Hello,

We are a university field-robotics group and need a tracked outdoor research robot, two a year. Students drive it from a browser, or let it steer itself, across the campus in winter. It meets packed snow, wet grass and frozen ruts, down to -5 °C and sometimes with snow falling.

It should do at least 1.5 km/h, climb a 10° ramp with 5 kg of instruments on board and turn on the spot. It may press on the ground with 10 kPa at most, and its belly must clear 45 mm. For our doors, corridor and lift it may be 700 mm long, 650 wide and 1,450 high. Four of us lift it into a van, so 70 kg without instruments is the limit.

The supply must be 24 V, to match our chargers, good for 320 W, and last two hours of ordinary driving. We want to charge in place, but one person should also be able to change the battery without tools. If the robot dies outside, one person must be able to free it and push it home, again without tools. A stop button within reach from behind must cut the drive and hold the robot on the ramp.

It carries our own sensors. Two laser scanners (base 60 mm square, four M3 threads on a 40 mm square) look forward and back from 550 to 800 mm above the ground. Three action cameras, 59 by 41 by 25 mm, tilt by hand at least 30° up and down. A tablet, 256 by 172 by 8 mm, sits with its middle 1.0 to 1.3 m up. We also need a 17 mm ball that we can re-aim by hand, for a small sensor. We change instruments most weeks and don't want to drill each time.

Our prototype workshop will build it. It makes no moulds or dies, and students do the assembly with hand tools.

---

**What the ground asks**

I budget 52 kg, but adding the pieces up comes closer to 60. I therefore do the loads at 60 kg plus the 5 kg of instruments, which is 638 N. On a 10° ramp the slope takes 638 × sin 10° = 111 N. Soft snow may take another 15% of the load square to the slope, about 94 N. The tracks must pull 205 N together.

Turning on the spot is the other case. With 310 mm of track on the ground, tracks 420 mm apart and a friction of 0.7, each track needs 0.7 × 638 × 310 / (4 × 420) = 82 N, plus rolling drag, on an even load. The model has no rollers between drive wheel and idler, so it may be double, 165 N.

Pressure sets the track. Two tracks 125 wide and 310 long on the ground give 638 N / 77,400 mm² = 8.2 kPa on average. I buy them as rubber over cord, 19 links of 63.5 mm. A mould for our own is out of the question.

**Two motors in a narrow tub**

The tracks leave 295 mm between them. A tub 176 wide goes there, with room for bearing housings and tensioners at its sides. Its side plates are 6 mm S355, laser-cut and welded to a 3 mm folded pan. A bolted frame of profile would be easier to change, but it would need separate plates for the bearings and a separate belly.

Each 24 V, 120 W gearmotor is 191 mm long without its brake, so it can't lie across an inner width of 164. They lie lengthwise, side by side, and a 30:1 worm turns each drive towards its track.

I could put the track wheel straight on the gearbox. At 100 rpm and 7 N m rated, with the cord running at a radius of 91 mm, that gives 77 N a side, 154 N in all. It falls short of 205 N, and the gearbox bearings would carry the track. A 06B chain from 13 to 23 teeth solves both. The wheel gets 7 × 23/13 × 0.97 = 12 N m rated, or 264 N for the pair, and turns at 56.5 rpm. Nine teeth of 63.5 mm make that 1.9 km/h. At the gearbox's 17 N m peak the chain pulls 17 / 0.0199 = 854 N, about a tenth of its breaking load. Slots in the pan under the motors' feet set the chain, and a hatch in each side plate gives access to it.

For each wheel I allow 1 kN: half the weight, the peak pull of 320 N and the track's tension. The drive wheel's middle lies 39 mm outside the outer bearing. That bends the 20 mm C45 shaft with 39 N m, or 50 MPa. With 81 mm between bearings, the outer 6004 carries 1.48 kN, well inside its rating.

At the rear, a stub axle of 42CrMo4 slides 22 mm in a slot to tension the track. An M10 screw pushes it, and its own M12 thread clamps it. At 60 N m the clamp is about 60 / (0.2 × 0.012) = 25 kN, or 360 MPa in the 9.4 mm relief behind the thread. Where the axle leaves its carrier, 1 kN at 92 mm gives 117 MPa.

The drive sprocket and idler are acetal, milled and turned from stock. Acetal sheds snow and needs no coating.

**Pushing a dead robot**

A worm of 30:1 hardly turns backwards, and the brake on each motor closes when power fails. Releasing the brakes by hand wouldn't be enough, so the track wheel has to part from its shaft.

The hub runs on two plain bushes. Three 11.8 mm pins tie it to a disc keyed on the shaft, and a printed drum outside holds the pins. Pulling the drum out 8 mm draws the pins from the hub, where they bite 6 mm, and a ball plunger holds either position. At the 29 N m peak each pin carries 29 / (3 × 0.028) = 345 N, which is little for steel. The price is that a freed robot has no brake. On the ramp 111 N would pull it away from whoever pushes, so before release the track wheels need a brake that works with the pins out and closes when that person lets go.

**A battery under a tower**

Two hours at about 140 W is 280 Wh. Two sealed 12 V, 20 Ah lead blocks hold 480 Wh nominal. They weigh 11.8 kg, so they go low, on the tub's lid.

Sensors must stand high above them. A closed cabinet would keep snow out, but each new instrument would mean new holes. I choose a tower of 25 mm slotted 6063 profile, 450 by 250, which stands between the tracks. It is sawn, drilled and joined by M5 screws, and any slot takes an instrument.

The tower rules out lifting the battery straight up. The pack slides forward instead, between front posts 200 mm apart, and measures 189 over its runners. A catch stops it after 215 mm, with most of the handle's grip in front of the tower; lifted there, the pack comes free. One knurled screw frees the latch, and the lamp on the handle is unplugged by hand. The case is PA12, printed in two halves, with 4.2 cm² of vents low down and 3.6 cm² at the top for gas while charging.

The deck is at 590 mm, with a scanner at each end. Above it a head frame ends at 845 and carries the cameras on finger mounts. The tablet stands on a wound gooseneck with an aluminium core. Tablet and cradle weigh about 0.6 kg at up to 155 mm of lever, so they ask 0.9 N m of the 3.5 it holds. A printed stay clamps it to the head's front bar. A shorter gooseneck ends in the spare ball.

**Wiring and assembly**

Boards and converters sit on two shelves. Leads to the hood behind the battery run through grommets or past the right rear post, then enter by sealed glands, from loops that hang lower than the glands. The loops pass near the track and rely on ties, which must still be drawn. The stop button feeds the contactor and both brakes, so pressing it opens one and closes the others. A precharge resistor keeps the drive rail live even then, so the main switch must be off for work on the drives.

Students start with the welded tub, then fit tensioners, shafts, gearmotors, tray and switchgear. Posts go on before the wheels, which would cover their screws. Tracks, shelves, deck and head follow, and the battery comes last.

**Check against the brief**

- Speed: met, 1.9 km/h.
- Driving by browser or by itself: to be tested; the model shows no software.
- Ramp: pull met on paper, 264 N against 205. Tipping and grip on snow are to be tested; I estimate the centre of mass at 262 mm up without instruments.
- Turning on the spot: not shown. Without rollers it takes up to 165 N plus drag a track. The motors' peak gives 320 N, but only briefly; they are rated for 132 N, so rollers must be added. Even at 82 N, soft snow's 48 N of drag would leave almost nothing over, so it is to be tried there and on dry tarmac.
- Ground pressure: not shown. 8.2 kPa with instruments is an average; under the wheels it is more until rollers spread the load.
- Belly: met, 53 mm under the motor screws.
- Length: met, about 570 with the cable loops and about 610 with the tablet tipped back.
- Width: met, 548, or 564 with both drums out.
- Height: met, 1,290.
- Mass: about 60 kg against 70, to be weighed.
- Supply: met. 320 W is 13.3 A at 24 V, behind a 40 A fuse.
- Two hours: missed at -5 °C, on paper. Drained this fast, lead gives about 70% of its capacity, and at -5 °C about 80% of that: 480 × 0.7 × 0.8 = 269 Wh against 280. The pack needs larger blocks, then a test in the cold.
- Charging in place: met, by a socket at the rear, if the buyer's chargers suit sealed lead, which is to be asked.
- Battery change: no tools needed. The pack is about 14 kg, and its plug's force is to be tested.
- Pushing home: missed. It is freed without tools, but then has no brake. Still to be worked out are a brake that holds at least 5 N m at each track wheel, 111 N × 0.091 m shared by two, and a grip that keeps both open only while a hand holds it. Pushing it through snow is to be tested.
- Stop: the hold is met; the cut isn't until the stop also opens the precharge path. The button is 770 mm up at the back. Each 1 N m brake gives about 53 N m at its wheel through 53:1, against 5 N m needed.
- Scanners: met, standing between 600 and 687 mm.
- Cameras: met. The front one tilts 35° up before it meets the gooseneck, and all go 45° down.
- Tablet: met, 1.16 m.
- Spare ball: met, 17 mm, on a gooseneck bent by hand.
- Instruments without drilling: met, any free tower slot takes an M5 nut.
- Making: met without moulds or dies. The workshop must press in bearings, bushes and clinch nuts before students start.
- Falling snow: missed. The drive and supply are covered, but the shelves with the boards are open at the sides, and the deck above them is an open frame. For now the robot stays in when it snows. Before release, covers must keep snow off the boards on the shelves, the electronics on the deck and, above it, the stop button's contacts, the cameras' plugs and the tablet, without overheating them. The model still lacks these covers, the brake for pushing a freed robot, the tracks' rollers, larger battery blocks and a stop that opens the precharge path.

design.py (build123d, millimetres) builds the pieces and their assembly, and ends with product, the parts list, where each made piece names the folder of its shop programs. Its other words: bodies: what moves as one, the first standing still; joins: how the copies of a body hold; joints: a tree, each at 0 in the pose drawn; stops: copies that meet at the end of a range; couples: gears, screws, belts and cables; followers: pushed along until they touch; rolls: how it runs on the floor; cables: drawn only; order: each copy with the way it comes from, and how far; show: about six seconds of the product at work; along: threaded on before the wire is fixed; carries: the load of its use; yearly: how many are made in a year; spec: the ratings, loads, sizes and flows of such a product; drives: what moves each axis; tools: tool points with their payload. Part 1 of 4:

FILE: design.py
"""X points forward, Y left, Z up. A side is -1 (right) or +1 (left); sizes across are given for the left side."""

import math

from build123d import *


X, Y, Z = Vector(1, 0, 0), Vector(0, 1, 0), Vector(0, 0, 1)
SIDES = {"right": -1, "left": 1}
CLEAR = {3: 3.4, 4: 4.5, 5: 5.5, 6: 6.6, 8: 9}  # clearance holes by thread
CLINCH = {3: (4.2, 6.3, 1.5), 4: (5.4, 7.9, 2), 5: (6.4, 8.7, 2)}  # self-clinching nuts by thread: hole, body, height

# Tracks
TRACK_Y, TRACK_W, TRACK_PITCH, TRACK_LINKS = 210, 125, 63.5, 19
BELT_T, CORD_DEPTH, LUG_H, LUG_BOW, SHORT_LUG_W = 11, 3, 13, 12, 56
HORN_H, HORN_ROOT, HORN_TIP, HORN_GAP, HORN_W, RIB_H = 13, 22, 10, 17, 15, 6
SPROCKET_R, IDLER_R, WHEELBASE = 88, 93, 309.5
DRIVE_X, DRIVE_Z = 154, SPROCKET_R + BELT_T + LUG_H
IDLER_X, IDLER_Z = DRIVE_X - WHEELBASE, IDLER_R + BELT_T + LUG_H
DRIVE_CLOCK = -85  # where the keys and the first tooth gap point, from +X toward +Z

# Drive wheel
TEETH, TOOTH_ROOT_R, GAP_ROOT_W, GAP_TOP_W, GAP_R, TOOTH_W, DISC_T = 9, 74, 13, 28, 4, 10, 15
WHEEL_HALF = DISC_T / 2 + TOOTH_W
WHEEL_BORE, WINDOW_D, WINDOW_R = 60.2, 20, 50
WHEEL_BOLTS, WHEEL_BOLT_R = 6, 64
HUB_PILOT_D, HUB_FLANGE_D, HUB_FLANGE_T, HUB_Y, HUB_L = 60, 146, 6, 188.5, 49.5
HUB_FLANGE_AT = TRACK_Y + WHEEL_HALF - HUB_Y
DRUM_Y, DRUM_D, DRUM_WALL, DRUM_STEPS, CAP_T = 264, 104, 3, ((90, 4), (76, 4)), 5
DRUM_RIB_W, KNOB_D, KNOB_REACH, KNOB_ANGLE = 5, 14, 59, 240
DOGS, DOG_R = 3, 28

# Freewheel. The hub runs on two bushes; the drum's three pins tie it to a disc that is keyed on the shaft, until a hand pulls the drum out
BUSH_BORE, BUSH_WALL, BUSH_L, BUSH_FLANGE_D, BUSH_PLAY, BUSH_SINK = 25, 1.5, 16.5, 35, 0.04, 1.2
CLUTCH_Y, CLUTCH_D, CLUTCH_NOSE_D, CLUTCH_NOSE_L, CLUTCH_SEAT_L, CLUTCH_WELL_D, CLUTCH_TRAVEL = 238.5, 76, 70, 3, 17, 27, 8
DOG_D, DOG_HEAD_L, DOG_SHANK_D, DOG_PLAY, DOG_BITE, DOG_FLAT, DOG_FLAT_L, DOG_THREAD_L = 12, 14, 10, 0.2, 6, 4, 2, 12
DETENT_Y, DETENT_D, DETENT_DEPTH, DRUM_GAP = 250, 5, 0.9, 0.4
PLUNGER_D, PLUNGER_L, PLUNGER_BALL_D, PLUNGER_STROKE, INSERT_D, INSERT_L = 8, 16, 4.5, 1.5, 9, 12.7

# Chassis tub
TUB_X, TUB_Y, TUB_TOP, SIDE_T, PAN_T = 200, 88, 157, 6, 3
BELLY_Z, TAIL_Z, TAIL_X, BELLY_X, NOSE_CUT = 58, 76, -60, -20, 28
TUB_OUTLINE = [(-TUB_X, TUB_TOP), (-TUB_X, TAIL_Z), (TAIL_X, TAIL_Z), (BELLY_X, BELLY_Z), (TUB_X - NOSE_CUT, BELLY_Z), (TUB_X, BELLY_Z + NOSE_CUT), (TUB_X, TUB_TOP)]
TUB_IN = TUB_Y - SIDE_T
CROSS_BAR_W, CROSS_BAR_T, TRAY_SCREW_Y, BASE_SCREW_Y = 25, 6, (-63, -21, 21, 63), 40
CROSS_BAR_X = TUB_X - PAN_T - CROSS_BAR_W / 2
SHEET_T, TRAY_Y, TRAY_LIP_Y, TRAY_LIP_H = 2, 99, 89.5, 21
TRAY_Z, TRAY_FRONT = TUB_TOP + SHEET_T, TUB_X - SHEET_T
APRON_Y, APRON_H, APRON_SCREWS = 81.5, 18, [(TUB_X, y, 147.5) for y in (-60, 60)]
GROMMET_HOLE, GROMMET_BORE, GROMMET_D, GROMMET_LIP = 30, 24, 37, 2.2
TIE_HOLE_D, TIE_HOLE_AT = 5, 25  # beside each grommet, for the tie that relieves its cables
TRAY_HOLES = [(-148, -58), (-148, 58)]
HATCH_AT, HATCH_W, HATCH_H, HATCH_LAP, HATCH_SCREW_Z = (66, 105.5), 50, 58, 7, 37.5
FAN_X, FAN_SIDE, FAN_H, FAN_PITCH, FAN_FLANGE_T, FAN_BORE = -137, 60, 25, 50, 4, 57
OUTLET_X, OUTLET_L, OUTLET_W, OUTLET_PITCH, OUTLETS = 125, 50, 6, 16, 7

# Drive shaft in its housing, on sealed bearings 6004-2RS
SHAFT_D, COLLAR_D, BEARING_D, BEARING_W, INNER_RING_D, LAND_D, SEAL_W = 20, 25, 42, 12, 27, 36, 7
SHAFT_PLAY, SLEEVE_L, LEAD_IN = 0.03, 10, 0.5
SEAT_D, HOUSING_TIGHT, IDLER_TIGHT = 20.01, 0.02, 0.1  # k5 on the shaft, N7 in aluminium, more in acetal
END_FLOAT, WASHER_T = 0.2, 5
HOUSING_Y, HOUSING_PILOT_D, HOUSING_D, HOUSING_FLANGE_D, HOUSING_FLANGE_T, HOUSING_SCREW_R = 84, 50, 52, 86, 10, 35
OUTER_BEARING_Y = 165
HOUSING_L = OUTER_BEARING_Y + BEARING_W + SEAL_W + 1 - HOUSING_Y
KEY_W, KEY_DEPTH, KEY_TOP = 6, 3.5, 12.8  # DIN 6885 for a 20 mm shaft
END_THREAD, END_THREAD_L, CENTRE_D = 8, 22, 7

# Chain stage, 06B-1
CHAIN_PITCH, ROLLER_D, CHAIN_INSIDE, CHAIN_INNER_W, CHAIN_OUTER_W, CHAIN_PIN_D, CHAIN_PIN_L, CHAIN_PLATE_H = 9.525, 6.35, 5.72, 8.53, 10.73, 3.28, 13.5, 8.26
CHAIN_LINKS, PINION_TEETH, WHEEL_TEETH, CHAIN_TOOTH_W, CHAIN_HUB_L, CHAIN_SPAN = 40, 13, 23, 5.3, 20, 103.66
CHAIN_Y = HOUSING_Y - SLEEVE_L - CHAIN_TOOTH_W / 2
SHAFT_Y = HOUSING_Y - SLEEVE_L - CHAIN_HUB_L + 0.5
SHAFT_L = CLUTCH_Y + CLUTCH_SEAT_L - 0.5 - SHAFT_Y
WHEEL_KEY_AT, WHEEL_KEY_L, CLUTCH_KEY_L, CHAIN_HUB_D, SET_SCREW_AT = 10, 14, 16, 45, 11
# Middle along the shaft, and length; the outer one runs out of the shaft's end, for a square-ended key
KEYWAYS = ((WHEEL_KEY_AT, WHEEL_KEY_L), (SHAFT_L - CLUTCH_KEY_L / 2, CLUTCH_KEY_L + KEY_W))

# Gearmotor, 24 V 120 W with a 30:1 worm gearbox, and what its rear shaft carries
GEARBOX_L, GEARBOX_W, GEARBOX_FOOT, GEARBOX_TOP, WORM_RISE, WORM_RATIO = 70, 42, 34, 48, 25, 30
MOTOR_D, MOTOR_END, MOTOR_SHAFT_D, OUTPUT_D, OUTPUT_END, OUTPUT_KEY_AT = 60, -156, 8, 12, 42, 32
MOTOR_Y, OUTPUT_Z = 32, BELLY_Z + PAN_T + GEARBOX_FOOT
OUTPUT_X = DRIVE_X - math.sqrt(CHAIN_SPAN**2 - (DRIVE_Z - OUTPUT_Z) ** 2)
FOOT_SCREWS = [(x, y) for x in (-24, 24) for y in (-13, 13)]
CHAIN_TAKE_UP, CHAIN_EFFICIENCY = 6, 0.97
MOTOR_RPM, GEARBOX_RATED, GEARBOX_PEAK = 3000, 7, 17  # N m at its output
BRAKE_D, BRAKE_L, BRAKE_SCREW_R, BRAKE_FLANGE_T, BRAKE_DISC_T, BRAKE_HUB_D = 56, 32, 24, 3, 5, 14
BRAKE_KEY_AT = BRAKE_FLANGE_T + BRAKE_DISC_T
ENCODER_D, ENCODER_L, ENCODER_EAR_R, ENCODER_EAR_T, ENCODER_PLATE_T = 30, 14, 22, 2.5, 4

# Idler and tensioner
IDLER_HUB_D, IDLER_HUB_Y, IDLER_HUB_L = 55, 181, 44
CARRIER_STEPS = ((58, 21), (50, 26), (42, 30))  # diameter, and how far out it reaches
CARRIER_D, CARRIER_L = CARRIER_STEPS[0][0], CARRIER_STEPS[-1][1]
CARRIER_RELIEF_D, CARRIER_RELIEF = 42, 0.5
AXLE_THREAD, AXLE_RELIEF_D, AXLE_RELIEF_W, AXLE_Y, AXLE_END_Y = 12, 9.4, 3, 69, 244
FLATS_Y, FLATS_L, FLATS_W = 136, 16, 21  # for a 21 mm spanner, between tower and track
SLIDER_W, SLIDER_T, SLIDER_REACH = 56, 12, IDLER_Z - TAIL_Z - PAN_T - 1.5
TENSION_RANGE, TENSION_PITCH, TENSION_SCREW_L = (-5, 17), 1.5, 70
BLOCK_X, BLOCK_T, BLOCK_H, BLOCK_L, BLOCK_SCREW_Z = IDLER_X + CARRIER_D / 2 + 32, 20, 50, 29, 16

# Battery pack and rear housing
CASE_REAR, CASE_FRONT, CASE_Y, CASE_H, CASE_R, CASE_WALL = -88, 166, 88, 179, 16, 3
HANDLE_REAR, HANDLE_FRONT, HANDLE_Y, HANDLE_H, HANDLE_R = -85, 150, 30, 238, 13
GRIP_X, GRIP_Z, GRIP_R = (-28, 97), (183, 213), 10
CASE_SCREWS = [(145, 145), (145, 69), (-75, 69), (66, 226), (127, 13), (-75, 13)]
CASE_BOSS_D, CASE_WELL_D, TAPPING_D, TAPPING_PILOT = 14, 10, 4.2, 3.3
CASE_SPIGOTS = CASE_SCREWS[1:3]  # the front one in a round socket, the rear one in a slot
SPIGOT_D, SPIGOT_L, SPIGOT_SOCKET_D, SPIGOT_SOCKET_L, SPIGOT_SLOT, CASE_SCREW_HOLE = 8, 1.8, 8.4, 2, 10.4, 5.2
SEAM_SCREW = (-6, 37)
CHIN_X, CHIN_H = CASE_FRONT - 20, 22
FINGER_POCKET_Y, FINGER_POCKET_TOP = (16, 70), 40
VENT_W, INLET_Y, OUTLET_Y, OUTLET_H = 3, range(22, 65, 7), (4, 10, 16), 20  # 4.2 and 3.6 cm2; IEC 62485-2 asks 2.7 each
RUNNER_X, RUNNER_Y, RUNNER_Z, CATCH_L, CATCH_Y, CATCH_ROOM, PACK_STOP = (-68, -38), 94.5, (4, 17), 10, 93, 14, 215
CELL_L, CELL_W, CELL_H, CELL_X, CELL_PLAY, CELL_POST_INSET = 181, 77, 167, -62, 1, 15
FUSE_AT, FUSE_D, FUSE_L = (-75.5, 88), 18, 70
PAD_T, PAD_Y = 9, 51  # the foam is squeezed by a third
PLUG_Z, PLUG_W, PLUG_H, PLUG_FLANGE = 111, 36, 16, 3
PLUG_WALL, PLUG_FLOAT = 7, 0.4  # the case's rear wall, and the play of its seat between the plug's flanges
GUIDE_D, GUIDE_Y, GUIDE_Z = 14, 56, 25
LATCH_W, LATCH_X, LATCH_H, LATCH_DEPTH, LATCH_SCREW_X = 90, CHIN_X + 3, 13, 9, CROSS_BAR_X + 1.5
LAMP_PIVOT, LAMP_REACH, LAMP_D, LAMP_LUG_W, LAMP_SCREW_Y, LAMP_BRACKET_H = (170, 376), 58, 104, 36, 9, 20
LAMP_RANGE, LAMP_SOCKET = (-29, 64), (6, 0, 6.5)  # up to the shelf rail, down to the battery
HOOD_REAR, HOOD_H, HOOD_SCREW = -174, 134, (-104, 105)
BLANK_AT, BLANK_D, BLANK_HEAD_D = (-146, 44), 38, 42
LOUVRE_X, LOUVRE_W, LOUVRE_Z = (-156, -116), 4, range(70, 111, 8)
PANEL_X, PANEL_Y, PANEL_H, PANEL_T, PANEL_LAP = HOOD_REAR + CASE_WALL + 0.5, 70, 116, 3, 8
SWITCH_AT, SWITCH_SCREW_Y, CHARGE_AT, CHARGE_THREAD = (32, 90), 24, (-36, 90), 16
# Each gland in the switch panel: its y, and the number and thickness of its leads
GLANDS = {"Motor gland": (-42, 4, 3.5), "Feeder gland": (0, 4, 4.5), "Signal gland": (42, 6, 3.5)}
GLAND_Z, GLAND_THREAD, GLAND_THREAD_L, GLAND_H, GLAND_LANE_R, GLAND_NUT_H = 50, 25, 9, 30, 5, 6
BULKHEAD_X, BULKHEAD_Y, BULKHEAD_H, BULKHEAD_FOOT, BULKHEAD_EAR = CASE_REAR - 5, 70, 126, 26, 24
CHEEK_Z, CHEEK_KNEE, CHEEK_TOE, CHEEK_TOE_H = (8, HOOD_SCREW[1] + 10), 35, (50, 62), 5  # the toe's ends are measured back from the bulkhead
BULKHEAD_SCREWS = [(BULKHEAD_X - 17, y) for y in (-45, 45)]
# Each unit on the bulkhead: y and z of its middle, then width, height and depth
SWITCHGEAR = {"Battery socket": (0, PLUG_Z, PLUG_W + 6, PLUG_H + 6, 14), "Main fuse": (42, 62, 26, 42, 20), "Contactor": (-30, 60, 40, 42, 36)}
GEAR_SCREW_R, GEAR_POST_R = 27, 9

# Slotted profile, 25 series, slot 6 for M5 nuts
BAR, BAR_R, SLOT, LIP, ROOM_W, ROOM_DEPTH, SLOT_FLOOR_W, SLOT_DEPTH, CORE_D = 25, 1.5, 6, 1.6, 12, 4.8, 6.6, 7.5, 4.2
HALF = BAR / 2
END_TAP_L, KEY_HOLE_D = 14, 5

# Tower
TOWER_L, TOWER_W, BASE_Z, CORNER_L = 450, 250, 90, 35
LOWER_SHELF_Z, UPPER_SHELF_Z, DECK_Z, RISER_L = 445, 535, 590, 105
HEAD_REAR, HEAD_FRONT, HEAD_POST_L, STUB_L = -135, 150, 100, 50
SIDE_RISER_X, MID_RISER_Y, TOP_BAR_X = (-37.5, 55), 42.5, -20
POST_X, POST_Y, POST_Z, SPAN = TOWER_L / 2 - HALF, TOWER_W / 2 - HALF, BASE_Z + 2 * BAR, TOWER_W - 2 * BAR
HEAD_X = (HEAD_REAR + HALF, HEAD_FRONT - HALF)
HEAD_Z = DECK_Z + RISER_L
HEAD_TOP = HEAD_Z + 2 * BAR + HEAD_POST_L
SHELF_HOLES = [z - HALF - POST_Z for z in (LOWER_SHELF_Z, UPPER_SHELF_Z)]
STRIP_W, STRIP_T, STRIP_SCREW_Y = 56, 3, 15
RISER_HOLES, STRIP_HOLES = ([SPAN / 2 - y, SPAN / 2 + y] for y in (MID_RISER_Y, STRIP_SCREW_Y))

# Each bar: length, cores, which ends are tapped M5, and the key holes of the blind joints along its own x and y
BARS = {
    "Base rail": (SPAN, 2, (0, 1), [], []),
    "Base corner": (CORNER_L, 2, (), [HALF], [HALF]),
    "Post": (DECK_Z - BAR - POST_Z, 1, (0, 1), SHELF_HOLES, SHELF_HOLES),
    "Shelf rail": (TOWER_L - 2 * BAR, 1, (0, 1), [], []),
    "Cross rail": (SPAN, 1, (0, 1), [], []),
    "Carrier rail": (SPAN, 1, (0, 1), RISER_HOLES + STRIP_HOLES, []),
    "Scanner rail": (SPAN, 1, (0, 1), RISER_HOLES, []),
    "Deck rail": (TOWER_L, 1, (), [x + TOWER_L / 2 for x in (-POST_X, *SIDE_RISER_X, POST_X)], [x + TOWER_L / 2 for x in (-POST_X, *HEAD_X, POST_X)]),
    "Scanner stub": (STUB_L, 1, (0,), [], []),
    "Riser": (RISER_L, 1, (0, 1), [], []),
    "Head bottom rail": (HEAD_FRONT - HEAD_REAR, 1, (), [x - HEAD_REAR for x in (*HEAD_X, *SIDE_RISER_X)], [x - HEAD_REAR for x in (*HEAD_X, SIDE_RISER_X[1])]),
    "Head post": (HEAD_POST_L, 1, (0, 1), [], []),
    "Head top rail": (HEAD_FRONT - HEAD_REAR, 1, (), [x - HEAD_REAR for x in HEAD_X], [x - HEAD_REAR for x in (*HEAD_X, TOP_BAR_X)]),
}

# Shelves and what they carry
SHELF_L, SHELF_W, SHELF_SCREW_X, STANDOFF_H, BOARD_T = 396, 246, 175, 6, 1.6
# Each board: middle, length, width
BOARDS = {
    "Driver board": ((-73, -66), 84, 56),
    "Power board": ((118, -58), 120, 84),
    "Logic converter": ((155, 48), 66, 46),
    "Controller board": ((15, -56), 120, 84),
    "Computer": ((143, -45), 100, 72),
}
BOARD_EDGE, DRIVER_REAR_HOLE = 5, (-17, 0)  # plugs take up the driver's rear corners, so it stands on three
# Each connector: the way its edge of the board looks, and where it lies along that edge
PORTS = {
    "Driver board": {"right motor": (-X, -17.5), "supply": (-X, 0), "left motor": (-X, 17.5), "control": (X, 0)},
    "Power board": {"logic": (-X, 18), "drive": (-X, -8), "driver": (-Y, -38), "controller": (-Y, -20), "12 V": (Y, -34), "5 V": (Y, -16), "lamp": (Y, 36)},
    "Controller board": {"driver": (-X, -14), "stop": (-X, 20), "supply": (-Y, -38), "USB": (-Y, 36),
                         "contactor": (Y, -42), "left brake": (Y, -28), "right brake": (Y, -14), "left encoder": (Y, 4), "right encoder": (Y, 22), "fan": (Y, 38)},
}
DRIVE_FUSE_AT, FUSE_PEG_D = (-25, -9), 2.4  # on the power board
LOWER_BOARDS, UPPER_BOARDS = ("Driver board", "Power board", "Logic converter"), ("Controller board", "Computer")
COVER_L, COVER_W, COVER_H, COVER_R, COVER_WALL, COVER_EAR, COVER_WINDOW_Y = 98, 68, 38, 14, 2, 6, 26
COVER_SCREWS = [(COVER_L / 2 + COVER_EAR - 1, -19), (-25, COVER_W / 2 + COVER_EAR), (25, COVER_W / 2 + COVER_EAR)]
CONVERTER_AT, CONVERTER_L, CONVERTER_W, CONVERTER_H = (-165, 0), 62, 74, 42
WIRE_HOLES = [(-160, 72), (174, 6)]  # in both shelves
# Each unit on the deck: middle, length, width, height
DECK_UNITS = {"USB hub": (-88, 36, 50, 22), "Router": (-17, 90, 30, 88), "Inertial sensor": (68, 46, 40, 20)}
UNIT_SCREW_INSET, SOCKET_DEPTH = 8, 4
# Each socket: its unit, where it lies on that, and the way it looks
SOCKETS = {
    "side camera": ("USB hub", (0, -16.5, 22), Z), "rear camera": ("USB hub", (0, -5.5, 22), Z), "hub inertial": ("USB hub", (0, 5.5, 22), Z), "front camera": ("USB hub", (0, 16.5, 22), Z),
    "rear scanner": ("USB hub", (7, -25, 13), -Y), "hub host": ("USB hub", (-7, -25, 13), -Y), "front scanner": ("USB hub", (7, 25, 13), Y), "hub supply": ("USB hub", (-7, 25, 13), Y),
    "router supply": ("Router", (45, 0, 44), X), "network": ("Router", (45, 0, 66), X), "inertial": ("Inertial sensor", (0, 20, 11), Y),
}

# Scanners
SCANNER_X, SCANNER_BASE, SCANNER_BASE_H, SCANNER_NECK_D, SCANNER_NECK_H, SCANNER_CAP_D, SCANNER_RING_H, SCANNER_H = (221, -198), 60, 40, 48, 70, 62, 10, 87
SCANNER_SCREW, SCANNER_PLATE, SCANNER_PLATE_T = 20, (-49, 54), 10
SCANNER_PLATE_HOLES = (POST_X - SCANNER_X[0], POST_X + SCANNER_X[1])

# Head fittings
SIGN_X, SIGN_H, SIGN_T = (-106, 118), 137, 1
CAMERA_L, CAMERA_W, CAMERA_H, CAMERA_R, LENS_D, LENS_AT = 25, 59, 41, 3, 23, (14, 5)
CAMERA_RISE, PIVOT_H, FINGER_T, FINGER_GAP, FINGER_R, BAND_T, FOOT_D, FOOT_T, FOOT_SCREW_R = 49, 36, 3, 3.4, 7.5, 2.5, 46, 4, 17
CAMERA_TILT, NECK_TILT, TABLET_TILT, FOOT_HORN = 45, 35, 16, 10  # at NECK_TILT the front camera meets the long gooseneck
# Each camera: where its foot stands, the way its bar runs, the way it looks, and how far down
CAMERAS = {"rear": ((HEAD_X[0], 0), Y, -X, 0), "side": ((80, -POST_Y), X, X, 0), "front": ((HEAD_X[1], 0), Y, X, 18)}
NECK_D, NECK_RIB, NECK_THREAD, FERRULE_D, FERRULE_L, BALL_D, BALL_NECK_D, BALL_END_L, NECK_SPIGOT_L = 13, 5, 10, 16, 18, 17, 8, 36, 14
NECK_PLATE_Y, NECK_PLATE_T, NECK_SCREW_Y, NECK_X = 50, 3, 35, 96
STAY_AT = (91, HEAD_TOP - HALF)  # where the long gooseneck is clamped to the head's top
STAY_H, STAY_Y, STAY_FOOT_Y, STAY_SCREW_Y, STAY_CAP_SCREW_Y, STAY_GAP = 20, 18, 32, 25, 12.5, 1
# Each gooseneck: its points in x and z from the foot to the ball, and the angles at which it starts and ends
LONG_NECK = ([(NECK_X, HEAD_Z + BAR + NECK_PLATE_T), (94, 790), STAY_AT, (80, 935), (78, 985), (84, 1035), (102, 1081), (134, 1115), (212, 1156)], 90, 20)
SHORT_NECK = ([(-14, 882), (33, 926), (54, 962), (60, 1008), (40, 1059), (-8, 1104), (-76, 1147)], 42, 148)
STAND_HALF, STAND_W, STAND_FOOT_Y, STAND_SCREW_Y = 40, 22, 30, 21
TABLET_L, TABLET_W, TABLET_T, TABLET_R, TABLET_BACK, TABLET_ROLL, SCREEN_L, SCREEN_W = 256, 172, 8, 9, 18, 4, 218, 150
CRADLE_T, CRADLE_W, SOCKET_D, SOCKET_SCREW_R, JAW_W, JAW_T, JAW_SCREW_AT, HOOK_T = 5, 30, 40, 14.5, 30, 5.5, 95, 3
SOCKET_CAP_Z, TABLET_PLAY, JAW_TRAVEL, JAW_CHEEK = (-6, -1), 0.5, 18, 3
STOP_PLATE_W, STOP_PLATE_T, STOP_HOLE, STOP_NUT_AT = 70, 3, 22.3, 2


# ---------------------------------------------------------------- Helpers


def frame(origin, z=Z, x=None):
    """The place at origin whose z and x point the given ways."""
    return Location(Plane(origin=origin, z_dir=z, x_dir=x if x is not None else Y if abs(Vector(z).X) > 0.9 else X))


def heading(angle):
    """The way at that angle from +X toward +Z."""
    return Vector(math.cos(math.radians(angle)), 0, math.sin(math.radians(angle)))


def ring(radius, count, first=0):
    """Points evenly spaced on a circle."""
    return [(radius * math.cos(a), radius * math.sin(a)) for a in (math.radians(first + k * 360 / count) for k in range(count))]


def block(x0, x1, y0, y1, z0, z1, mode=Mode.ADD):
    """A box between its faces, in the part being built."""
    with Locations(((x0 + x1) / 2, (y0 + y1) / 2, (z0 + z1) / 2)):
        Box(abs(x1 - x0), abs(y1 - y0), abs(z1 - z0), mode=mode)


def rods(d, starts, way, length, mode=Mode.ADD):
    """Round bosses from each start along a way, in the part being built."""
    with Locations(*[frame(start, way) for start in starts]):
        Cylinder(d / 2, length, align=(Align.CENTER, Align.CENTER, Align.MIN), mode=mode)


def holes(d, starts, way, depth):
    """Holes from each start along a way, in the part being built."""
    rods(d, starts, way, depth, Mode.SUBTRACT)


def outline(points, plane=Plane.XY):
    """A sketch of straight sides."""
    with BuildSketch(plane) as sketch:
        with BuildLine():
            Polyline(*points, close=True)
        make_face()
    return sketch.sketch


def half_section(points):
    """The half section of a turned piece, from (diameter, z) points."""
    return outline([(d / 2, z) for d, z in points], Plane.XZ)


def bent_strip(points, thickness, plane, left=0.5):
    """The section of bent sheet along a line, which has the given share of the sheet to its left; the inside radius of each bend is one thickness."""
    points = [Vector(p) for p in points]
    normals = [Z.cross(b - a).normalized() for a, b in zip(points, points[1:])]
    mitres = [(m + n) * thickness / (1 + m.dot(n)) for m, n in zip(normals[:1] + normals, normals + normals[-1:])]
    lefts, rights = ([p + mitre * share for p, mitre in zip(points, mitres)] for share in (left, left - 1))
    with BuildSketch(plane) as section:
        with BuildLine():
            Polyline(*rights, *lefts[::-1], close=True)
        make_face()
        for k in range(1, len(points) - 1):
            inner, outer = (lefts[k], rights[k]) if normals[k - 1].cross(normals[k]).Z > 0 else (rights[k], lefts[k])
            fillet(section.vertices().sort_by_distance(inner)[0], thickness)
            fillet(section.vertices().sort_by_distance(outer)[0], 2 * thickness)
    return section.sketch


def tie_holes(grommets):
    """The tie's hole beside each grommet, toward the robot's middle."""
    return [(x - math.copysign(TIE_HOLE_AT, x), y) for x, y in grommets]


def on_xy(points, z=0):
    """Points of a plan at a height."""
    return [(x, y, z) for x, y in points]


def beside(points, *shift):
    return [Vector(p) + Vector(*shift) for p in points]


# ---------------------------------------------------------------- Standard parts

BUTTON_HEADS = {3: (5.7, 1.65, 2), 4: (7.6, 2.2, 2.5), 5: (9.5, 2.75, 3), 6: (10.5, 3.3, 4)}  # diameter, height, key
CAP_HEADS = {3: (5.5, 3, 2.5), 6: (10, 6, 5)}
HEXAGONS = {3: (5.5, 2, 2.4), 4: (7, 2.8, 3.2), 5: (8, 3.5, 4.7), 6: (10, 4, 5.2), 8: (13, 5.3, 6.8), 10: (16, 6.4, 8.4), 12: (18, 7.5, 10.8)}  # flats, head, nut


def hexagon(flats, z=0):
    with BuildSketch(Plane.XY.offset(z)) as sketch:
        RegularPolygon(flats / 2, 6, major_radius=False)
    return sketch.sketch


def make_button_screw(d, length):
    head, high, key = BUTTON_HEADS[d]
    with BuildPart() as screw:
        revolve(half_section([(0, -length), (d, -length), (d, 0), (head, 0), (head, 0.15 * high), (0.8 * head, 0.65 * high), (0.45 * head, high), (0, high)]), Axis.Z)
        extrude(hexagon(key, high), -0.6 * high, mode=Mode.SUBTRACT)
    return screw.part


def make_cap_screw(d, length):
    head, high, key = CAP_HEADS[d]
    with BuildPart() as screw:
        revolve(half_section([(0, -length), (d, -length), (d, 0), (head, 0), (head, 0.9 * high), (0.9 * head, high), (0, high)]), Axis.Z)
        extrude(hexagon(key, high), -0.55 * high, mode=Mode.SUBTRACT)
    return screw.part


def make_countersunk_screw():
    with BuildPart() as screw:
        revolve(half_section([(0, -16), (3, -16), (3, -1.85), (6.7, 0), (0, 0)]), Axis.Z)
        extrude(hexagon(2), -1.2, mode=Mode.SUBTRACT)
    return screw.part


def make_tapping_screw():
    with BuildPart() as screw:
        revolve(half_section([(0, -16), (0.8, -16), (TAPPING_D, -12.6), (TAPPING_D, 0), (8, 0), (8, 2), (5.2, 3.5), (0, 3.5)]), Axis.Z)
        block(-2, 2, -0.5, 0.5, 1.6, 3.5, Mode.SUBTRACT)
        block(-0.5, 0.5, -2, 2, 1.6, 3.5, Mode.SUBTRACT)
    return screw.part


def make_set_screw(d, length):
    with BuildPart() as screw:
        rods(d, [(0, 0, 0)], -Z, length)
        extrude(hexagon(d / 2), -d / 2, mode=Mode.SUBTRACT)
    return screw.part


def make_hexagon_bolt(d, length):
    with BuildPart() as bolt:
        extrude(hexagon(HEXAGONS[d][0]), HEXAGONS[d][1])
        rods(d, [(0, 0, 0)], -Z, length)
    return bolt.part


def make_nut(d, high=None, collar=0):
    """A hexagon nut; the collar holds the nylon ring of a lock nut."""
    flats, high = HEXAGONS[d][0], high or HEXAGONS[d][2]
    with BuildPart() as nut:
        extrude(hexagon(flats), high)
        if collar:
            revolve(half_section([(0, high), (0.94 * flats, high), (0.8 * flats, high + collar), (0, high + collar)]), Axis.Z)
        holes(d, [(0, 0, 0)], Z, high + collar)
    return nut.part


def make_ring(bore, d, high):
    """A washer, or one ring of a bearing."""
    with BuildPart() as part:
        rods(d, [(0, 0, 0)], Z, high)
        holes(bore, [(0, 0, 0)], Z, high)
    return part.part


def make_slot_nut():
    """M5 hammer nut; its shoulders bear under the lips at z = 0, and the slot runs along x."""
    with BuildPart() as nut:
        extrude(outline([(-5, 0), (-5, -2.1), (-4, -3.1), (4, -3.1), (5, -2.1), (5, 0), (2.9, 0), (2.9, 1.3), (-2.9, 1.3), (-2.9, 0)], Plane.YZ), 2.9, both=True)
        holes(5, [(0, 0, 1.3)], -Z, 4.4)
    return nut.part


def make_key(width, length):
    with BuildPart() as key:
        with BuildSketch():
            SlotOverall(length, width)
        extrude(amount=width)
    return key.part


def make_square_key(width, length):
    with BuildPart() as key:
        block(-length / 2, length / 2, -width / 2, width / 2, 0, width)
    return key.part


def make_bush():
    """Its flange seats at z = 0."""
    d, end = BUSH_BORE + 2 * BUSH_WALL, BUSH_WALL - BUSH_L
    with BuildPart() as bush:
        revolve(half_section([(BUSH_BORE, end), (d - 0.4, end), (d, end + 0.6), (d, 0), (BUSH_FLANGE_D, 0), (BUSH_FLANGE_D, BUSH_WALL), (BUSH_BORE, BUSH_WALL)]), Axis.Z)
    return bush.part


def make_insert():
    """A brass heat-set insert; its mouth is at z = 0."""
    with BuildPart() as insert:
        rods(INSERT_D, [(0, 0, 0)], -Z, INSERT_L)
        holes(PLUNGER_D, [(0, 0, 0)], -Z, INSERT_L)
    return insert.part


def make_plunger():
    """The threaded body of a ball plunger; its nose is at z = 0."""
    with BuildPart() as body:
        rods(PLUNGER_D, [(0, 0, 0)], -Z, PLUNGER_L)
        chamfer(body.edges().filter_by(GeomType.CIRCLE), 0.6)
        holes(PLUNGER_BALL_D - 0.1, [(0, 0, 0)], -Z, 0.2)  # rolled in, keeps the ball
        holes(PLUNGER_BALL_D + 0.1, [(0, 0, -0.2)], -Z, 0.6 * PLUNGER_L)
        block(-PLUNGER_D, PLUNGER_D, -0.6, 0.6, -PLUNGER_L, 1.5 - PLUNGER_L, Mode.SUBTRACT)
    return body.part


def make_plunger_ball():
    with BuildPart() as ball:
        with Locations((0, 0, PLUNGER_STROKE - PLUNGER_BALL_D / 2)):
            Sphere(PLUNGER_BALL_D / 2)
    return ball.part


def gland_lanes(name):
    return ring(GLAND_LANE_R, GLANDS[name][1], 180 / GLANDS[name][1])


def make_gland(name):
    """Body, dome nut and a rubber insert with a hole for each lead; it seats on the panel at z = 0."""
    with BuildPart() as gland:
        rods(GLAND_THREAD, [(0, 0, -GLAND_THREAD_L)], Z, GLAND_THREAD_L + GLAND_H - 6)
        extrude(hexagon(30), 7)
        extrude(hexagon(30, 12), 10)
        revolve(half_section([(0, 22), (29, 22), (27, GLAND_H - 3), (20, GLAND_H), (0, GLAND_H)]), Axis.Z)
        holes(18, [(0, 0, -GLAND_THREAD_L)], Z, GLAND_THREAD_L + 14)
        holes(GLANDS[name][2] + 0.1, on_xy(gland_lanes(name)), Z, GLAND_H)
    return gland.part


def make_panel_nut(d, flats, high):
    with BuildPart() as nut:
        extrude(hexagon(flats), high)
        holes(d, [(0, 0, 0)], Z, high)
    return nut.part


def make_blanking_plug():
    """Its head seats at z = 0; six barbed fingers hold it behind the wall."""
    shank, wall = BLANK_D - 0.1, CASE_WALL
    with BuildPart() as plug:
        revolve(half_section([
            (0, 1.6), (BLANK_HEAD_D / 2, 1.4), (BLANK_HEAD_D, 0.6), (BLANK_HEAD_D, 0), (shank, 0), (shank, -wall), (BLANK_D + 1, -wall - 0.2), (shank - 1, -10),
            (shank - 2.7, -10), (shank - 2.7, 0), (0, 0)]), Axis.Z)
        with Locations((0, 0, -0.8)), PolarLocations(BLANK_D / 2, 6):
            Box(6, 3, 10, align=(Align.CENTER, Align.CENTER, Align.MAX), mode=Mode.SUBTRACT)
    return plug.part


FAN_SCREWS = [(x, y) for x in (-FAN_PITCH / 2, FAN_PITCH / 2) for y in (-FAN_PITCH / 2, FAN_PITCH / 2)]


def make_fan():
    """It blows toward -z."""
    with BuildPart() as fan:
        with BuildSketch(Plane.XY, Plane.XY.offset(FAN_H - FAN_FLANGE_T)):
            RectangleRounded(FAN_SIDE, FAN_SIDE, 4)
        extrude(amount=FAN_FLANGE_T)
        rods(FAN_SIDE - 0.4, [(0, 0, 0)], Z, FAN_H)
        holes(FAN_BORE, [(0, 0, 0)], Z, FAN_H)
        rods(31, [(0, 0, 0)], Z, FAN_H - 0.5)
        with Locations((0, 0, 1.5)), PolarLocations(22, 3):  # struts
            Box(14, 4, 3)
        with Locations((0, 0, 14)), PolarLocations(19.5, 7):  # blades
            Box(14, 1, 18, rotation=(35, 0, 0))
        holes(4.3, on_xy(FAN_SCREWS), Z, FAN_H)
    return fan.part


def make_shaft_seal():
    with BuildPart() as seal:
        revolve(half_section([(COLLAR_D, 0), (BEARING_D, 0), (BEARING_D, SEAL_W), (38, SEAL_W), (38, 2), (30, 2), (29, 6), (COLLAR_D, 5), (27, 2)]), Axis.Z)
    return seal.part


def make_grommet():
    with BuildPart() as grommet:
        rods(GROMMET_D, [(0, 0, 0), (0, 0, -SHEET_T - GROMMET_LIP)], Z, GROMMET_LIP)
        fillet(grommet.edges().filter_by(GeomType.CIRCLE), 0.8)
        rods(GROMMET_HOLE, [(0, 0, 0)], -Z, SHEET_T)
        holes(GROMMET_BORE, [(0, 0, GROMMET_LIP)], -Z, SHEET_T + 2 * GROMMET_LIP)
    return grommet.part


def make_clinch_nut(d):
    """Its body stands on the sheet at z = 0, its shank goes down into the hole."""
    hole, body, high = CLINCH[d]
    with BuildPart() as nut:
        revolve(half_section([(d, -0.9), (hole, -0.9), (hole, 0), (body, 0), (body, high), (d, high)]), Axis.Z)
    return nut.part


def make_latch_screw():
    with BuildPart() as screw:
        rods(24, [(0, 0, 0)], Z, 5)
        chamfer(screw.edges().group_by(Axis.Z)[-1], 0.8)
        rods(6, [(0, 0, 0)], -Z, 12)
    return screw.part


def make_jaw_screw():
    with BuildPart() as screw:
        rods(16, [(0, 0, 6)], Z, 3.5)
        chamfer(screw.edges(), 0.4)
        rods(8, [(0, 0, 0)], Z, 6)
        rods(4, [(0, 0, 0)], -Z, 10)
    return screw.part


# ---------------------------------------------------------------- Tracks and wheels

TOP_SLOPE = 2 * math.atan((IDLER_R - SPROCKET_R) / WHEELBASE)


def track_loop(out):
    """The room inside the track, grown outward."""
    front, rear, up = Vector(DRIVE_X, DRIVE_Z), Vector(IDLER_X, IDLER_Z), Vector(math.sin(TOP_SLOPE), math.cos(TOP_SLOPE))
    with BuildSketch(Plane.XZ) as loop:
        with BuildLine():
            nose = ThreePointArc(front + up * (SPROCKET_R + out), front + X * (SPROCKET_R + out), front - Y * (SPROCKET_R + out))
            tail = ThreePointArc(rear + up * (IDLER_R + out), rear - X * (IDLER_R + out), rear - Y * (IDLER_R + out))
            Line(nose @ 0, tail @ 0)
            Line(nose @ 1, tail @ 1)
        make_face()
    return loop.sketch


def track_station(link):
    """The place of a link on the belt's inner face: z points outward, x the way the belt runs."""
    front, rear = SPROCKET_R + CORD_DEPTH, IDLER_R + CORD_DEPTH
    nose, tail = front * (math.pi - TOP_SLOPE), rear * (math.pi + TOP_SLOPE)
    run = (math.radians(DRIVE_CLOCK + 90) * front + link * TRACK_PITCH) % (nose + tail + 2 * WHEELBASE)
    if run < nose + WHEELBASE:
        middle, radius, turn, straight = Vector(DRIVE_X, 0, DRIVE_Z), SPROCKET_R, min(run, nose) / front, max(run - nose, 0)
    else:
        run -= nose + WHEELBASE
        middle, radius, turn, straight = Vector(IDLER_X, 0, IDLER_Z), IDLER_R, nose / front + min(run, tail) / rear, max(run - tail, 0)
    outward, onward = heading(math.degrees(turn) - 90), heading(math.degrees(turn))
    return frame(middle + outward * radius + onward * straight, outward, onward)


def make_track_lug(width, bow, high, notches):
    """A bowed cross lug with a toothed crest, on the belt's outer face."""
    def plan(thick, reach, z):
        spine = [(bow / 2, -reach), (-bow / 2, -0.35 * reach), (-bow / 2, 0.35 * reach), (bow / 2, reach)]
        return outline([(x - thick / 2, y) for x, y in spine] + [(x + thick / 2, y) for x, y in spine[::-1]], Plane.XY.offset(z))

    with BuildPart() as lug:
        loft([plan(16, width / 2, BELT_T - 2), plan(5, width / 2 - 2, BELT_T + high)], ruled=True)
        for k in range(notches):
            y, top = (k + 1) * width / (notches + 1) - width / 2, BELT_T + high
            extrude(outline([(y - 5, top + 1), (y, top - 3), (y + 5, top + 1)], Plane.YZ), 20, both=True, mode=Mode.SUBTRACT)
    return lug.part


def make_track_horns():
    """One link's pair of drive horns, and the ribs that run from them to the edges."""
    with BuildPart() as horns:
        for side in (-1, 1):
            horn = outline([(-HORN_ROOT / 2, 2), (-HORN_TIP / 2, -HORN_H), (HORN_TIP / 2, -HORN_H), (HORN_ROOT / 2, 2)], Plane.XZ.offset(side * HORN_GAP / 2))
            extrude(horn, HORN_W, dir=Y * -side)
            rib = outline([(-7, 2), (-3, -RIB_H), (3, -RIB_H), (7, 2)], Plane.XZ.offset(side * (HORN_GAP / 2 + HORN_W)))
            extrude(rib, TRACK_W / 2 - HORN_GAP / 2 - HORN_W - 5, dir=Y * -side)
    return horns.part


def make_track():
    long_lug, short_lug, horns = make_track_lug(TRACK_W - 1, LUG_BOW, LUG_H, 6), make_track_lug(SHORT_LUG_W, LUG_BOW / 2, LUG_H - 2, 2), make_track_horns()
    with BuildPart() as track:
        extrude(track_loop(BELT_T), TRACK_W / 2, both=True)
        extrude(track_loop(0), TRACK_W / 2, both=True, mode=Mode.SUBTRACT)
        with Locations(*[track_station(k) for k in range(TRACK_LINKS)]):
            add(long_lug)
            add(horns)
        with Locations(*[track_station(k + 0.5) for k in range(TRACK_LINKS)]):
            add(short_lug)
        split(bisect_by=Plane.XY)  # the crests that the ground presses flat are cut off
    return track.part


def sprocket_teeth():
    """The outline of one row of teeth; a gap points along x."""
    with BuildSketch() as plan:
        Circle(SPROCKET_R)
        with PolarLocations(0, TEETH):
            Polygon((TOOTH_ROOT_R, GAP_ROOT_W / 2), (TOOTH_ROOT_R, -GAP_ROOT_W / 2), (SPROCKET_R, -GAP_TOP_W / 2), (SPROCKET_R, GAP_TOP_W / 2), align=None, mode=Mode.SUBTRACT)
        fillet(plan.vertices(), GAP_R)
    return plan.sketch


WINDOWS = ring(WINDOW_R, WHEEL_BOLTS, 30)


def make_drive_sprocket():
    """A row of teeth for each row of horns, and between them the rim that carries the belt."""
    with BuildPart() as sprocket:
        extrude(sprocket_teeth(), WHEEL_HALF, both=True)
        Cylinder(SPROCKET_R, DISC_T)
        holes(WHEEL_BORE, [(0, 0, -WHEEL_HALF)], Z, 2 * WHEEL_HALF)
        holes(WINDOW_D, on_xy(WINDOWS, -WHEEL_HALF), Z, 2 * WHEEL_HALF)
        holes(CLEAR[6], on_xy(ring(WHEEL_BOLT_R, WHEEL_BOLTS), -WHEEL_HALF), Z, 2 * WHEEL_HALF)
    return sprocket.part


DOG_PLACES, DOG_HOLES = ring(DOG_R, DOGS), ring(DOG_R, 2 * DOGS)
DOG_Y = HUB_Y + HUB_L - DOG_BITE
DOG_L, DOG_FLAT_CUT, DOG_HOLE_D, DOG_HOLE_L = DRUM_Y + DOG_FLAT_L - DOG_Y, DOG_FLAT_L + 0.5, DOG_D + 0.2, DOG_BITE + 0.5


def make_drive_hub():
    """Runs on two flanged bushes; the clutch's pins find a set of holes every sixth of a turn"""
    low, high = HUB_FLANGE_AT, HUB_FLANGE_AT + HUB_FLANGE_T
    bore, sink = BUSH_BORE + 2 * BUSH_WALL, HUB_L - BUSH_SINK
    with BuildPart() as hub:
        revolve(half_section([
            (bore + 2, 0), (HUB_PILOT_D - 2, 0), (HUB_PILOT_D, 1), (HUB_PILOT_D, low), (HUB_FLANGE_D, low), (HUB_FLANGE_D, high), (CLUTCH_D, high),
            (CLUTCH_D, HUB_L - 1), (CLUTCH_D - 2, HUB_L), (BUSH_FLANGE_D + 1, HUB_L), (BUSH_FLANGE_D + 1, sink), (bore + 2, sink), (bore, sink - 1), (bore, 1)]), Axis.Z)
        holes(CLEAR[6], on_xy(ring(WHEEL_BOLT_R, WHEEL_BOLTS), low), Z, HUB_FLANGE_T)
        holes(DOG_HOLE_D, on_xy(DOG_HOLES, HUB_L), -Z, DOG_HOLE_L)
    return hub.part


HUB_SLEEVE_Y = OUTER_BEARING_Y + BEARING_W


def make_hub_sleeve():
    """The seal's track, a collar, and the hub's journal; the end screw clamps it between bearing and clutch disc"""
    length, collar, journal = CLUTCH_Y - HUB_SLEEVE_Y, HUB_Y - BUSH_WALL - HUB_SLEEVE_Y, BUSH_BORE - BUSH_PLAY
    with BuildPart() as sleeve:
        revolve(half_section([
            (SLEEVE_BORE, 0), (COLLAR_D - 1, 0), (COLLAR_D, 1), (COLLAR_D, collar - BUSH_WALL), (BUSH_FLANGE_D - 1, collar - BUSH_WALL), (BUSH_FLANGE_D - 1, collar),
            (journal, collar), (journal, length - LEAD_IN), (journal - 1, length), (SLEEVE_BORE, length)]), Axis.Z)
    return sleeve.part


CLUTCH_L, DOG_WELL_L = DRUM_Y - CLUTCH_Y, DOG_Y + DOG_HEAD_L + CLUTCH_TRAVEL - CLUTCH_Y
DETENTS = [DETENT_Y - CLUTCH_Y + travel for travel in (0, CLUTCH_TRAVEL)]


def clutch_section():
    nose = CLUTCH_L - CLUTCH_NOSE_L - DRUM_GAP
    return [(SHAFT_D + 1, 0), (CLUTCH_D - 1, 0), (CLUTCH_D, LEAD_IN), (CLUTCH_D, nose - LEAD_IN), (CLUTCH_D - 1, nose), (CLUTCH_NOSE_D, nose), (CLUTCH_NOSE_D, CLUTCH_L - LEAD_IN),
            (CLUTCH_NOSE_D - 1, CLUTCH_L), (CLUTCH_WELL_D, CLUTCH_L), (CLUTCH_WELL_D, CLUTCH_SEAT_L), (SHAFT_D, CLUTCH_SEAT_L), (SHAFT_D, LEAD_IN)]


def make_clutch_disc():
    """Keyed on the shaft. It guides the pins and stops their heads; its two grooves hold the drum in and out"""
    with BuildPart() as disc:
        revolve(half_section(clutch_section()), Axis.Z)
        with Locations(*[(0, 0, z) for z in DETENTS]):
            Torus(CLUTCH_D / 2 - DETENT_DEPTH + DETENT_D / 2, DETENT_D / 2, mode=Mode.SUBTRACT)
        block(0, KEY_TOP, -KEY_W / 2, KEY_W / 2, 0, CLUTCH_SEAT_L, Mode.SUBTRACT)
        holes(DOG_SHANK_D, on_xy(DOG_PLACES), Z, CLUTCH_L)
        holes(DOG_D, on_xy(DOG_PLACES), Z, DOG_WELL_L)
    return disc.part


def dog_section():
    head, shank = DOG_D - DOG_PLAY, DOG_SHANK_D - DOG_PLAY
    return [(0, 0), (head - 2, 0), (head, 1), (head, DOG_HEAD_L), (shank, DOG_HEAD_L), (shank, DOG_L - 0.3), (shank - 0.6, DOG_L), (0, DOG_L)]


def make_clutch_pin():
    """Its flat sits in the drum, so that it doesn't turn with its screw"""
    with BuildPart() as pin:
        revolve(half_section(dog_section()), Axis.Z)
        block(DOG_FLAT, DOG_D, -DOG_D, DOG_D, DOG_L - DOG_FLAT_CUT, DOG_L, Mode.SUBTRACT)
        holes(6, [(0, 0, DOG_L)], -Z, DOG_THREAD_L)
    return pin.part


KNOB_WAY = X.rotate(Axis.Z, KNOB_ANGLE)
PLUNGER_NOSE, KNOB_L = KNOB_WAY * (CLUTCH_D / 2 + DRUM_GAP) + Z * (DETENT_Y - DRUM_Y), KNOB_REACH - CLUTCH_D / 2 - DRUM_GAP

def make_hub_drum():
    """The stepped, ribbed drum that is the clutch's grip; z = 0 is the face that bears on the disc, and the knob holds the ball plunger."""
    mouth = HUB_Y + HUB_FLANGE_AT + HUB_FLANGE_T + 0.5 - DRUM_Y
    (middle_d, middle_h), (face_d, face_h) = DRUM_STEPS
    shoulder, nose, bore = CAP_T - face_h - middle_h, CLUTCH_NOSE_D + 2 * DRUM_GAP, CLUTCH_D + 2 * DRUM_GAP
    rib_r = (DRUM_D + DRUM_RIB_W) / 2
    rib = outline([(face_d / 2 - 2, CAP_T), (face_d / 2 + 1, CAP_T), (rib_r, shoulder), (rib_r, mouth + 6), (DRUM_D / 2 - 1, mouth + 6), (DRUM_D / 2 - 1, shoulder - 1), (face_d / 2 - 2, 2)], Plane.XZ)
    with BuildPart() as drum:
        revolve(half_section([
            (0, 0), (nose, 0), (nose, -CLUTCH_NOSE_L), (bore, -CLUTCH_NOSE_L), (bore, shoulder - DRUM_WALL), (DRUM_D - 2 * DRUM_WALL, shoulder - DRUM_WALL), (DRUM_D - 2 * DRUM_WALL, mouth),
            (DRUM_D, mouth), (DRUM_D, shoulder), (middle_d, shoulder), (middle_d, CAP_T - face_h), (face_d, CAP_T - face_h), (face_d, CAP_T), (0, CAP_T)]), Axis.Z)
        rims = [(DRUM_D, shoulder), (middle_d, CAP_T - face_h), (face_d, CAP_T)]
        fillet([e for e in drum.edges().filter_by(GeomType.CIRCLE) if any(abs(2 * e.radius - d) + abs(e.arc_center.Z - z) < 0.01 for d, z in rims)], 2.5)
        for k in range(DOGS):
            extrude(Rot(0, 0, k * 360 / DOGS) * rib, DRUM_RIB_W / 2, both=True)
        rods(KNOB_D, [PLUNGER_NOSE], KNOB_WAY, KNOB_L)
        holes(INSERT_D, [PLUNGER_NOSE], KNOB_WAY, KNOB_L)
        holes(CLEAR[6], on_xy(DOG_PLACES), Z, CAP_T)
        with BuildSketch():  # seats of the pins
            with PolarLocations(DOG_R, DOGS):
                Circle(DOG_SHANK_D / 2 + 0.1)
                with Locations((DOG_FLAT + 0.2, 0)):
                    Rectangle(DOG_D, DOG_D, align=(Align.MIN, Align.CENTER), mode=Mode.SUBTRACT)
        extrude(amount=DOG_FLAT_L, mode=Mode.SUBTRACT)
        holes(18, [(0, 0, 0)], Z, 2.3)  # room for the end screw's head
    return drum.part


IDLER_DISC_AT = TRACK_Y - DISC_T / 2 - IDLER_HUB_Y


def make_idler_wheel():
    low, high, d = IDLER_DISC_AT, IDLER_DISC_AT + DISC_T, 2 * IDLER_R
    with BuildPart() as wheel:
        revolve(half_section([
            (BEARING_D + 1, 0), (IDLER_HUB_D - 3, 0), (IDLER_HUB_D, 1.5), (IDLER_HUB_D, low), (d - 5, low), (d, low + 2.5), (d, high - 2.5), (d - 5, high),
            (IDLER_HUB_D, high), (IDLER_HUB_D, IDLER_HUB_L - 1.5), (IDLER_HUB_D - 3, IDLER_HUB_L), (BEARING_D + 1, IDLER_HUB_L),
            *bearing_bore(IDLER_HUB_L, BEARING_W, IDLER_TIGHT)[::-1]]), Axis.Z)
    return wheel.part


def bearing_bore(length, far_depth, tight):
    """The bore of a hub with a 6004 in each end. The inner rings are clamped, so the land between the outer ones traps the hub whatever their grip"""
    d, far = BEARING_D - tight, length - far_depth - END_FLOAT
    return [(d, LEAD_IN), (d, BEARING_W), (LAND_D, BEARING_W), (LAND_D, far), (d, far), (d, length - LEAD_IN)]


IDLER_SPACER_L, SLEEVE_BORE = IDLER_HUB_L - 2 * BEARING_W, SHAFT_D + 0.1


def make_sleeve(length):
    """Lies against a bearing's inner ring"""
    with BuildPart() as sleeve:
        rods(COLLAR_D, [(0, 0, 0)], Z, length)
        chamfer(sleeve.edges().filter_by(GeomType.CIRCLE), LEAD_IN)
        holes(SLEEVE_BORE, [(0, 0, 0)], Z, length)
    return sleeve.part


def make_idler_spacer():
    return make_sleeve(IDLER_SPACER_L)


def make_shaft_sleeve():
    return make_sleeve(SLEEVE_L)


def make_axle_washer():
    """Thick enough to clamp the inner ring across the axle's end."""
    return make_ring(AXLE_THREAD + 0.5, COLLAR_D, WASHER_T)


def make_shaft_washer():
    """Clamps the clutch disc across the drive shaft's end"""
    return make_ring(END_THREAD + 0.5, COLLAR_D, WASHER_T)


AXLE_L = AXLE_END_Y - AXLE_Y
AXLE_STEPS = [y - AXLE_Y for y in (TUB_Y + 5, TUB_Y + CARRIER_L, IDLER_HUB_Y, IDLER_HUB_Y + IDLER_HUB_L - 2)]  # its four shoulders
AXLE_SEAT_D = SHAFT_D - 0.02


def make_idler_axle():
    """A stub axle with an M12 thread at each end; turned by its flats to 60 N m, it clamps the carrier to the side plate"""
    a, b, c, d = AXLE_STEPS
    with BuildPart() as axle:
        revolve(half_section([
            (0, 0), (AXLE_THREAD - 2.4, 0), (AXLE_THREAD, 1.2), (AXLE_THREAD, a - AXLE_RELIEF_W), (AXLE_RELIEF_D, a - AXLE_RELIEF_W), (AXLE_RELIEF_D, a),
            (AXLE_SEAT_D - 1, a), (AXLE_SEAT_D, a + LEAD_IN), (AXLE_SEAT_D, b), (COLLAR_D, b), (COLLAR_D, c), (AXLE_SEAT_D, c), (AXLE_SEAT_D, d - LEAD_IN), (AXLE_SEAT_D - 1, d),
            (AXLE_RELIEF_D, d), (AXLE_RELIEF_D, d + AXLE_RELIEF_W), (AXLE_THREAD, d + AXLE_RELIEF_W), (AXLE_THREAD, AXLE_L - 1.2), (AXLE_THREAD - 2.4, AXLE_L), (0, AXLE_L)]), Axis.Z)
        for side in (-1, 1):
            block(side * FLATS_W / 2, side * COLLAR_D, -COLLAR_D, COLLAR_D, FLATS_Y - AXLE_Y - FLATS_L / 2, FLATS_Y - AXLE_Y + FLATS_L / 2, Mode.SUBTRACT)
    return axle.part


def make_axle_slider():
    """The axle's nut inside the tub. It backs the carrier's rim, and a corner of its wide foot meets the floor if it turns by 3 degrees"""
    with BuildPart() as slider:
        with BuildSketch() as plan:
            Circle(SLIDER_W / 2)
            Rectangle(SLIDER_REACH, SLIDER_W, align=(Align.MIN, Align.CENTER))
            fillet(plan.vertices().group_by(Axis.X)[-1], 2)
        extrude(amount=SLIDER_T)
        holes(AXLE_THREAD, [(0, 0, 0)], Z, SLIDER_T)
    return slider.part


def carrier_outside():
    """From the face that slides on the side plate to the outer face."""
    points, start = [(CARRIER_D - 1, 0)], LEAD_IN
    for d, end in CARRIER_STEPS:
        points += [(d, start), (d, end - 1), (d - 2, end)]
        start = end
    return points


def make_axle_carrier():
    """Bears by its rim alone, metal on metal: its faces, and the side plate round its slot, are masked, so no coat can settle in the clamp"""
    relief = [(SHAFT_D, CARRIER_RELIEF), (CARRIER_RELIEF_D, CARRIER_RELIEF), (CARRIER_RELIEF_D + 2 * CARRIER_RELIEF, 0)]
    with BuildPart() as carrier:
        revolve(half_section([*relief, *carrier_outside(), (SHAFT_D + 1, CARRIER_L), (SHAFT_D, CARRIER_L - LEAD_IN)]), Axis.Z)
    return carrier.part


def make_tension_block():
    """Takes the M10 screw that pushes the carrier back"""
    with BuildPart() as part:
        block(-BLOCK_T / 2, BLOCK_T / 2, -BLOCK_H / 2, BLOCK_H / 2, 0, BLOCK_L)
        holes(10, [(-BLOCK_T / 2, 0, BLOCK_L / 2)], X, BLOCK_T)
        holes(CLEAR[6], [(0, -BLOCK_SCREW_Z, 0), (0, BLOCK_SCREW_Z, 0)], Z, BLOCK_L)
    return part.part


# ---------------------------------------------------------------- Drive train

HOUSING_FLANGE_AT = TUB_Y - HOUSING_Y
HOUSING_SEAT_L = HOUSING_L + HOUSING_Y - OUTER_BEARING_Y
HOUSING_SCREWS = ring(HOUSING_SCREW_R, 4, 45)


def make_bearing_housing():
    low, high = HOUSING_FLANGE_AT, HOUSING_FLANGE_AT + HOUSING_FLANGE_T
    with BuildPart() as housing:
        revolve(half_section([
            (BEARING_D + 1, 0), (HOUSING_PILOT_D - 1, 0), (HOUSING_PILOT_D, LEAD_IN), (HOUSING_PILOT_D, low), (HOUSING_FLANGE_D, low), (HOUSING_FLANGE_D, high),
            (HOUSING_D, high), (HOUSING_D, HOUSING_L - 1), (HOUSING_D - 2, HOUSING_L), (BEARING_D + 1, HOUSING_L), *bearing_bore(HOUSING_L, HOUSING_SEAT_L, HOUSING_TIGHT)[::-1]]), Axis.Z)
        holes(CLEAR[6], on_xy(HOUSING_SCREWS, low), Z, HOUSING_FLANGE_T)
    return housing.part


SHAFT_COLLAR = (HOUSING_Y + BEARING_W - SHAFT_Y, OUTER_BEARING_Y - SHAFT_Y)
SHAFT_END_D = SHAFT_D - SHAFT_PLAY


def make_drive_shaft():
    a, b = SHAFT_COLLAR
    with BuildPart() as shaft:
        revolve(half_section([
            (0, CENTRE_D / 2 / math.tan(math.radians(30))), (CENTRE_D, 0), (SHAFT_END_D - 1, 0), (SHAFT_END_D, LEAD_IN), (SHAFT_END_D, a - BEARING_W), (SEAT_D, a - BEARING_W), (SEAT_D, a), (COLLAR_D, a), (COLLAR_D, b),
            (SEAT_D, b), (SEAT_D, b + BEARING_W), (SHAFT_END_D, b + BEARING_W), (SHAFT_END_D, SHAFT_L - LEAD_IN), (SHAFT_END_D - 1, SHAFT_L), (0, SHAFT_L)]), Axis.Z)
        with BuildSketch(Plane.YZ.offset(SHAFT_D / 2 - KEY_DEPTH)):
            for middle, length in KEYWAYS:
                with Locations((0, middle)):
                    SlotOverall(length, KEY_W, rotation=90)
        extrude(amount=KEY_W, mode=Mode.SUBTRACT)
        holes(END_THREAD, [(0, 0, SHAFT_L)], -Z, END_THREAD_L)
    return shaft.part


def pitch_radius(teeth):
    return CHAIN_PITCH / 2 / math.sin(math.pi / teeth)


def make_chain_sprocket(teeth, bore, hub_d, key_w, key_top):
    """Finished bored; a tooth gap and the keyway point along x, the teeth are centred on z = 0."""
    pitch_r, seat = pitch_radius(teeth), ROLLER_D / 2 + 0.1
    with BuildPart() as sprocket:
        with BuildSketch(Plane.XY.offset(-CHAIN_TOOTH_W / 2)):
            Circle(pitch_r + 2)
            with PolarLocations(pitch_r, teeth):
                Circle(seat, mode=Mode.SUBTRACT)
                Polygon((-seat / 2, -seat * 0.86), (4, -seat - 2.6), (4, seat + 2.6), (-seat / 2, seat * 0.86), align=None, mode=Mode.SUBTRACT)
        extrude(amount=CHAIN_TOOTH_W)
        rods(hub_d, [(0, 0, -CHAIN_TOOTH_W / 2)], Z, CHAIN_HUB_L)
        holes(bore, [(0, 0, -CHAIN_TOOTH_W / 2)], Z, CHAIN_HUB_L)
        block(0, key_top, -key_w / 2, key_w / 2, -CHAIN_TOOTH_W / 2, CHAIN_HUB_L, Mode.SUBTRACT)
    return sprocket.part


def make_chain_wheel():
    with BuildPart() as wheel:
        add(make_chain_sprocket(WHEEL_TEETH, SHAFT_D, CHAIN_HUB_D, KEY_W, KEY_TOP))
        holes(6, [(0, 0, SET_SCREW_AT)], -X, CHAIN_HUB_D)
    return wheel.part
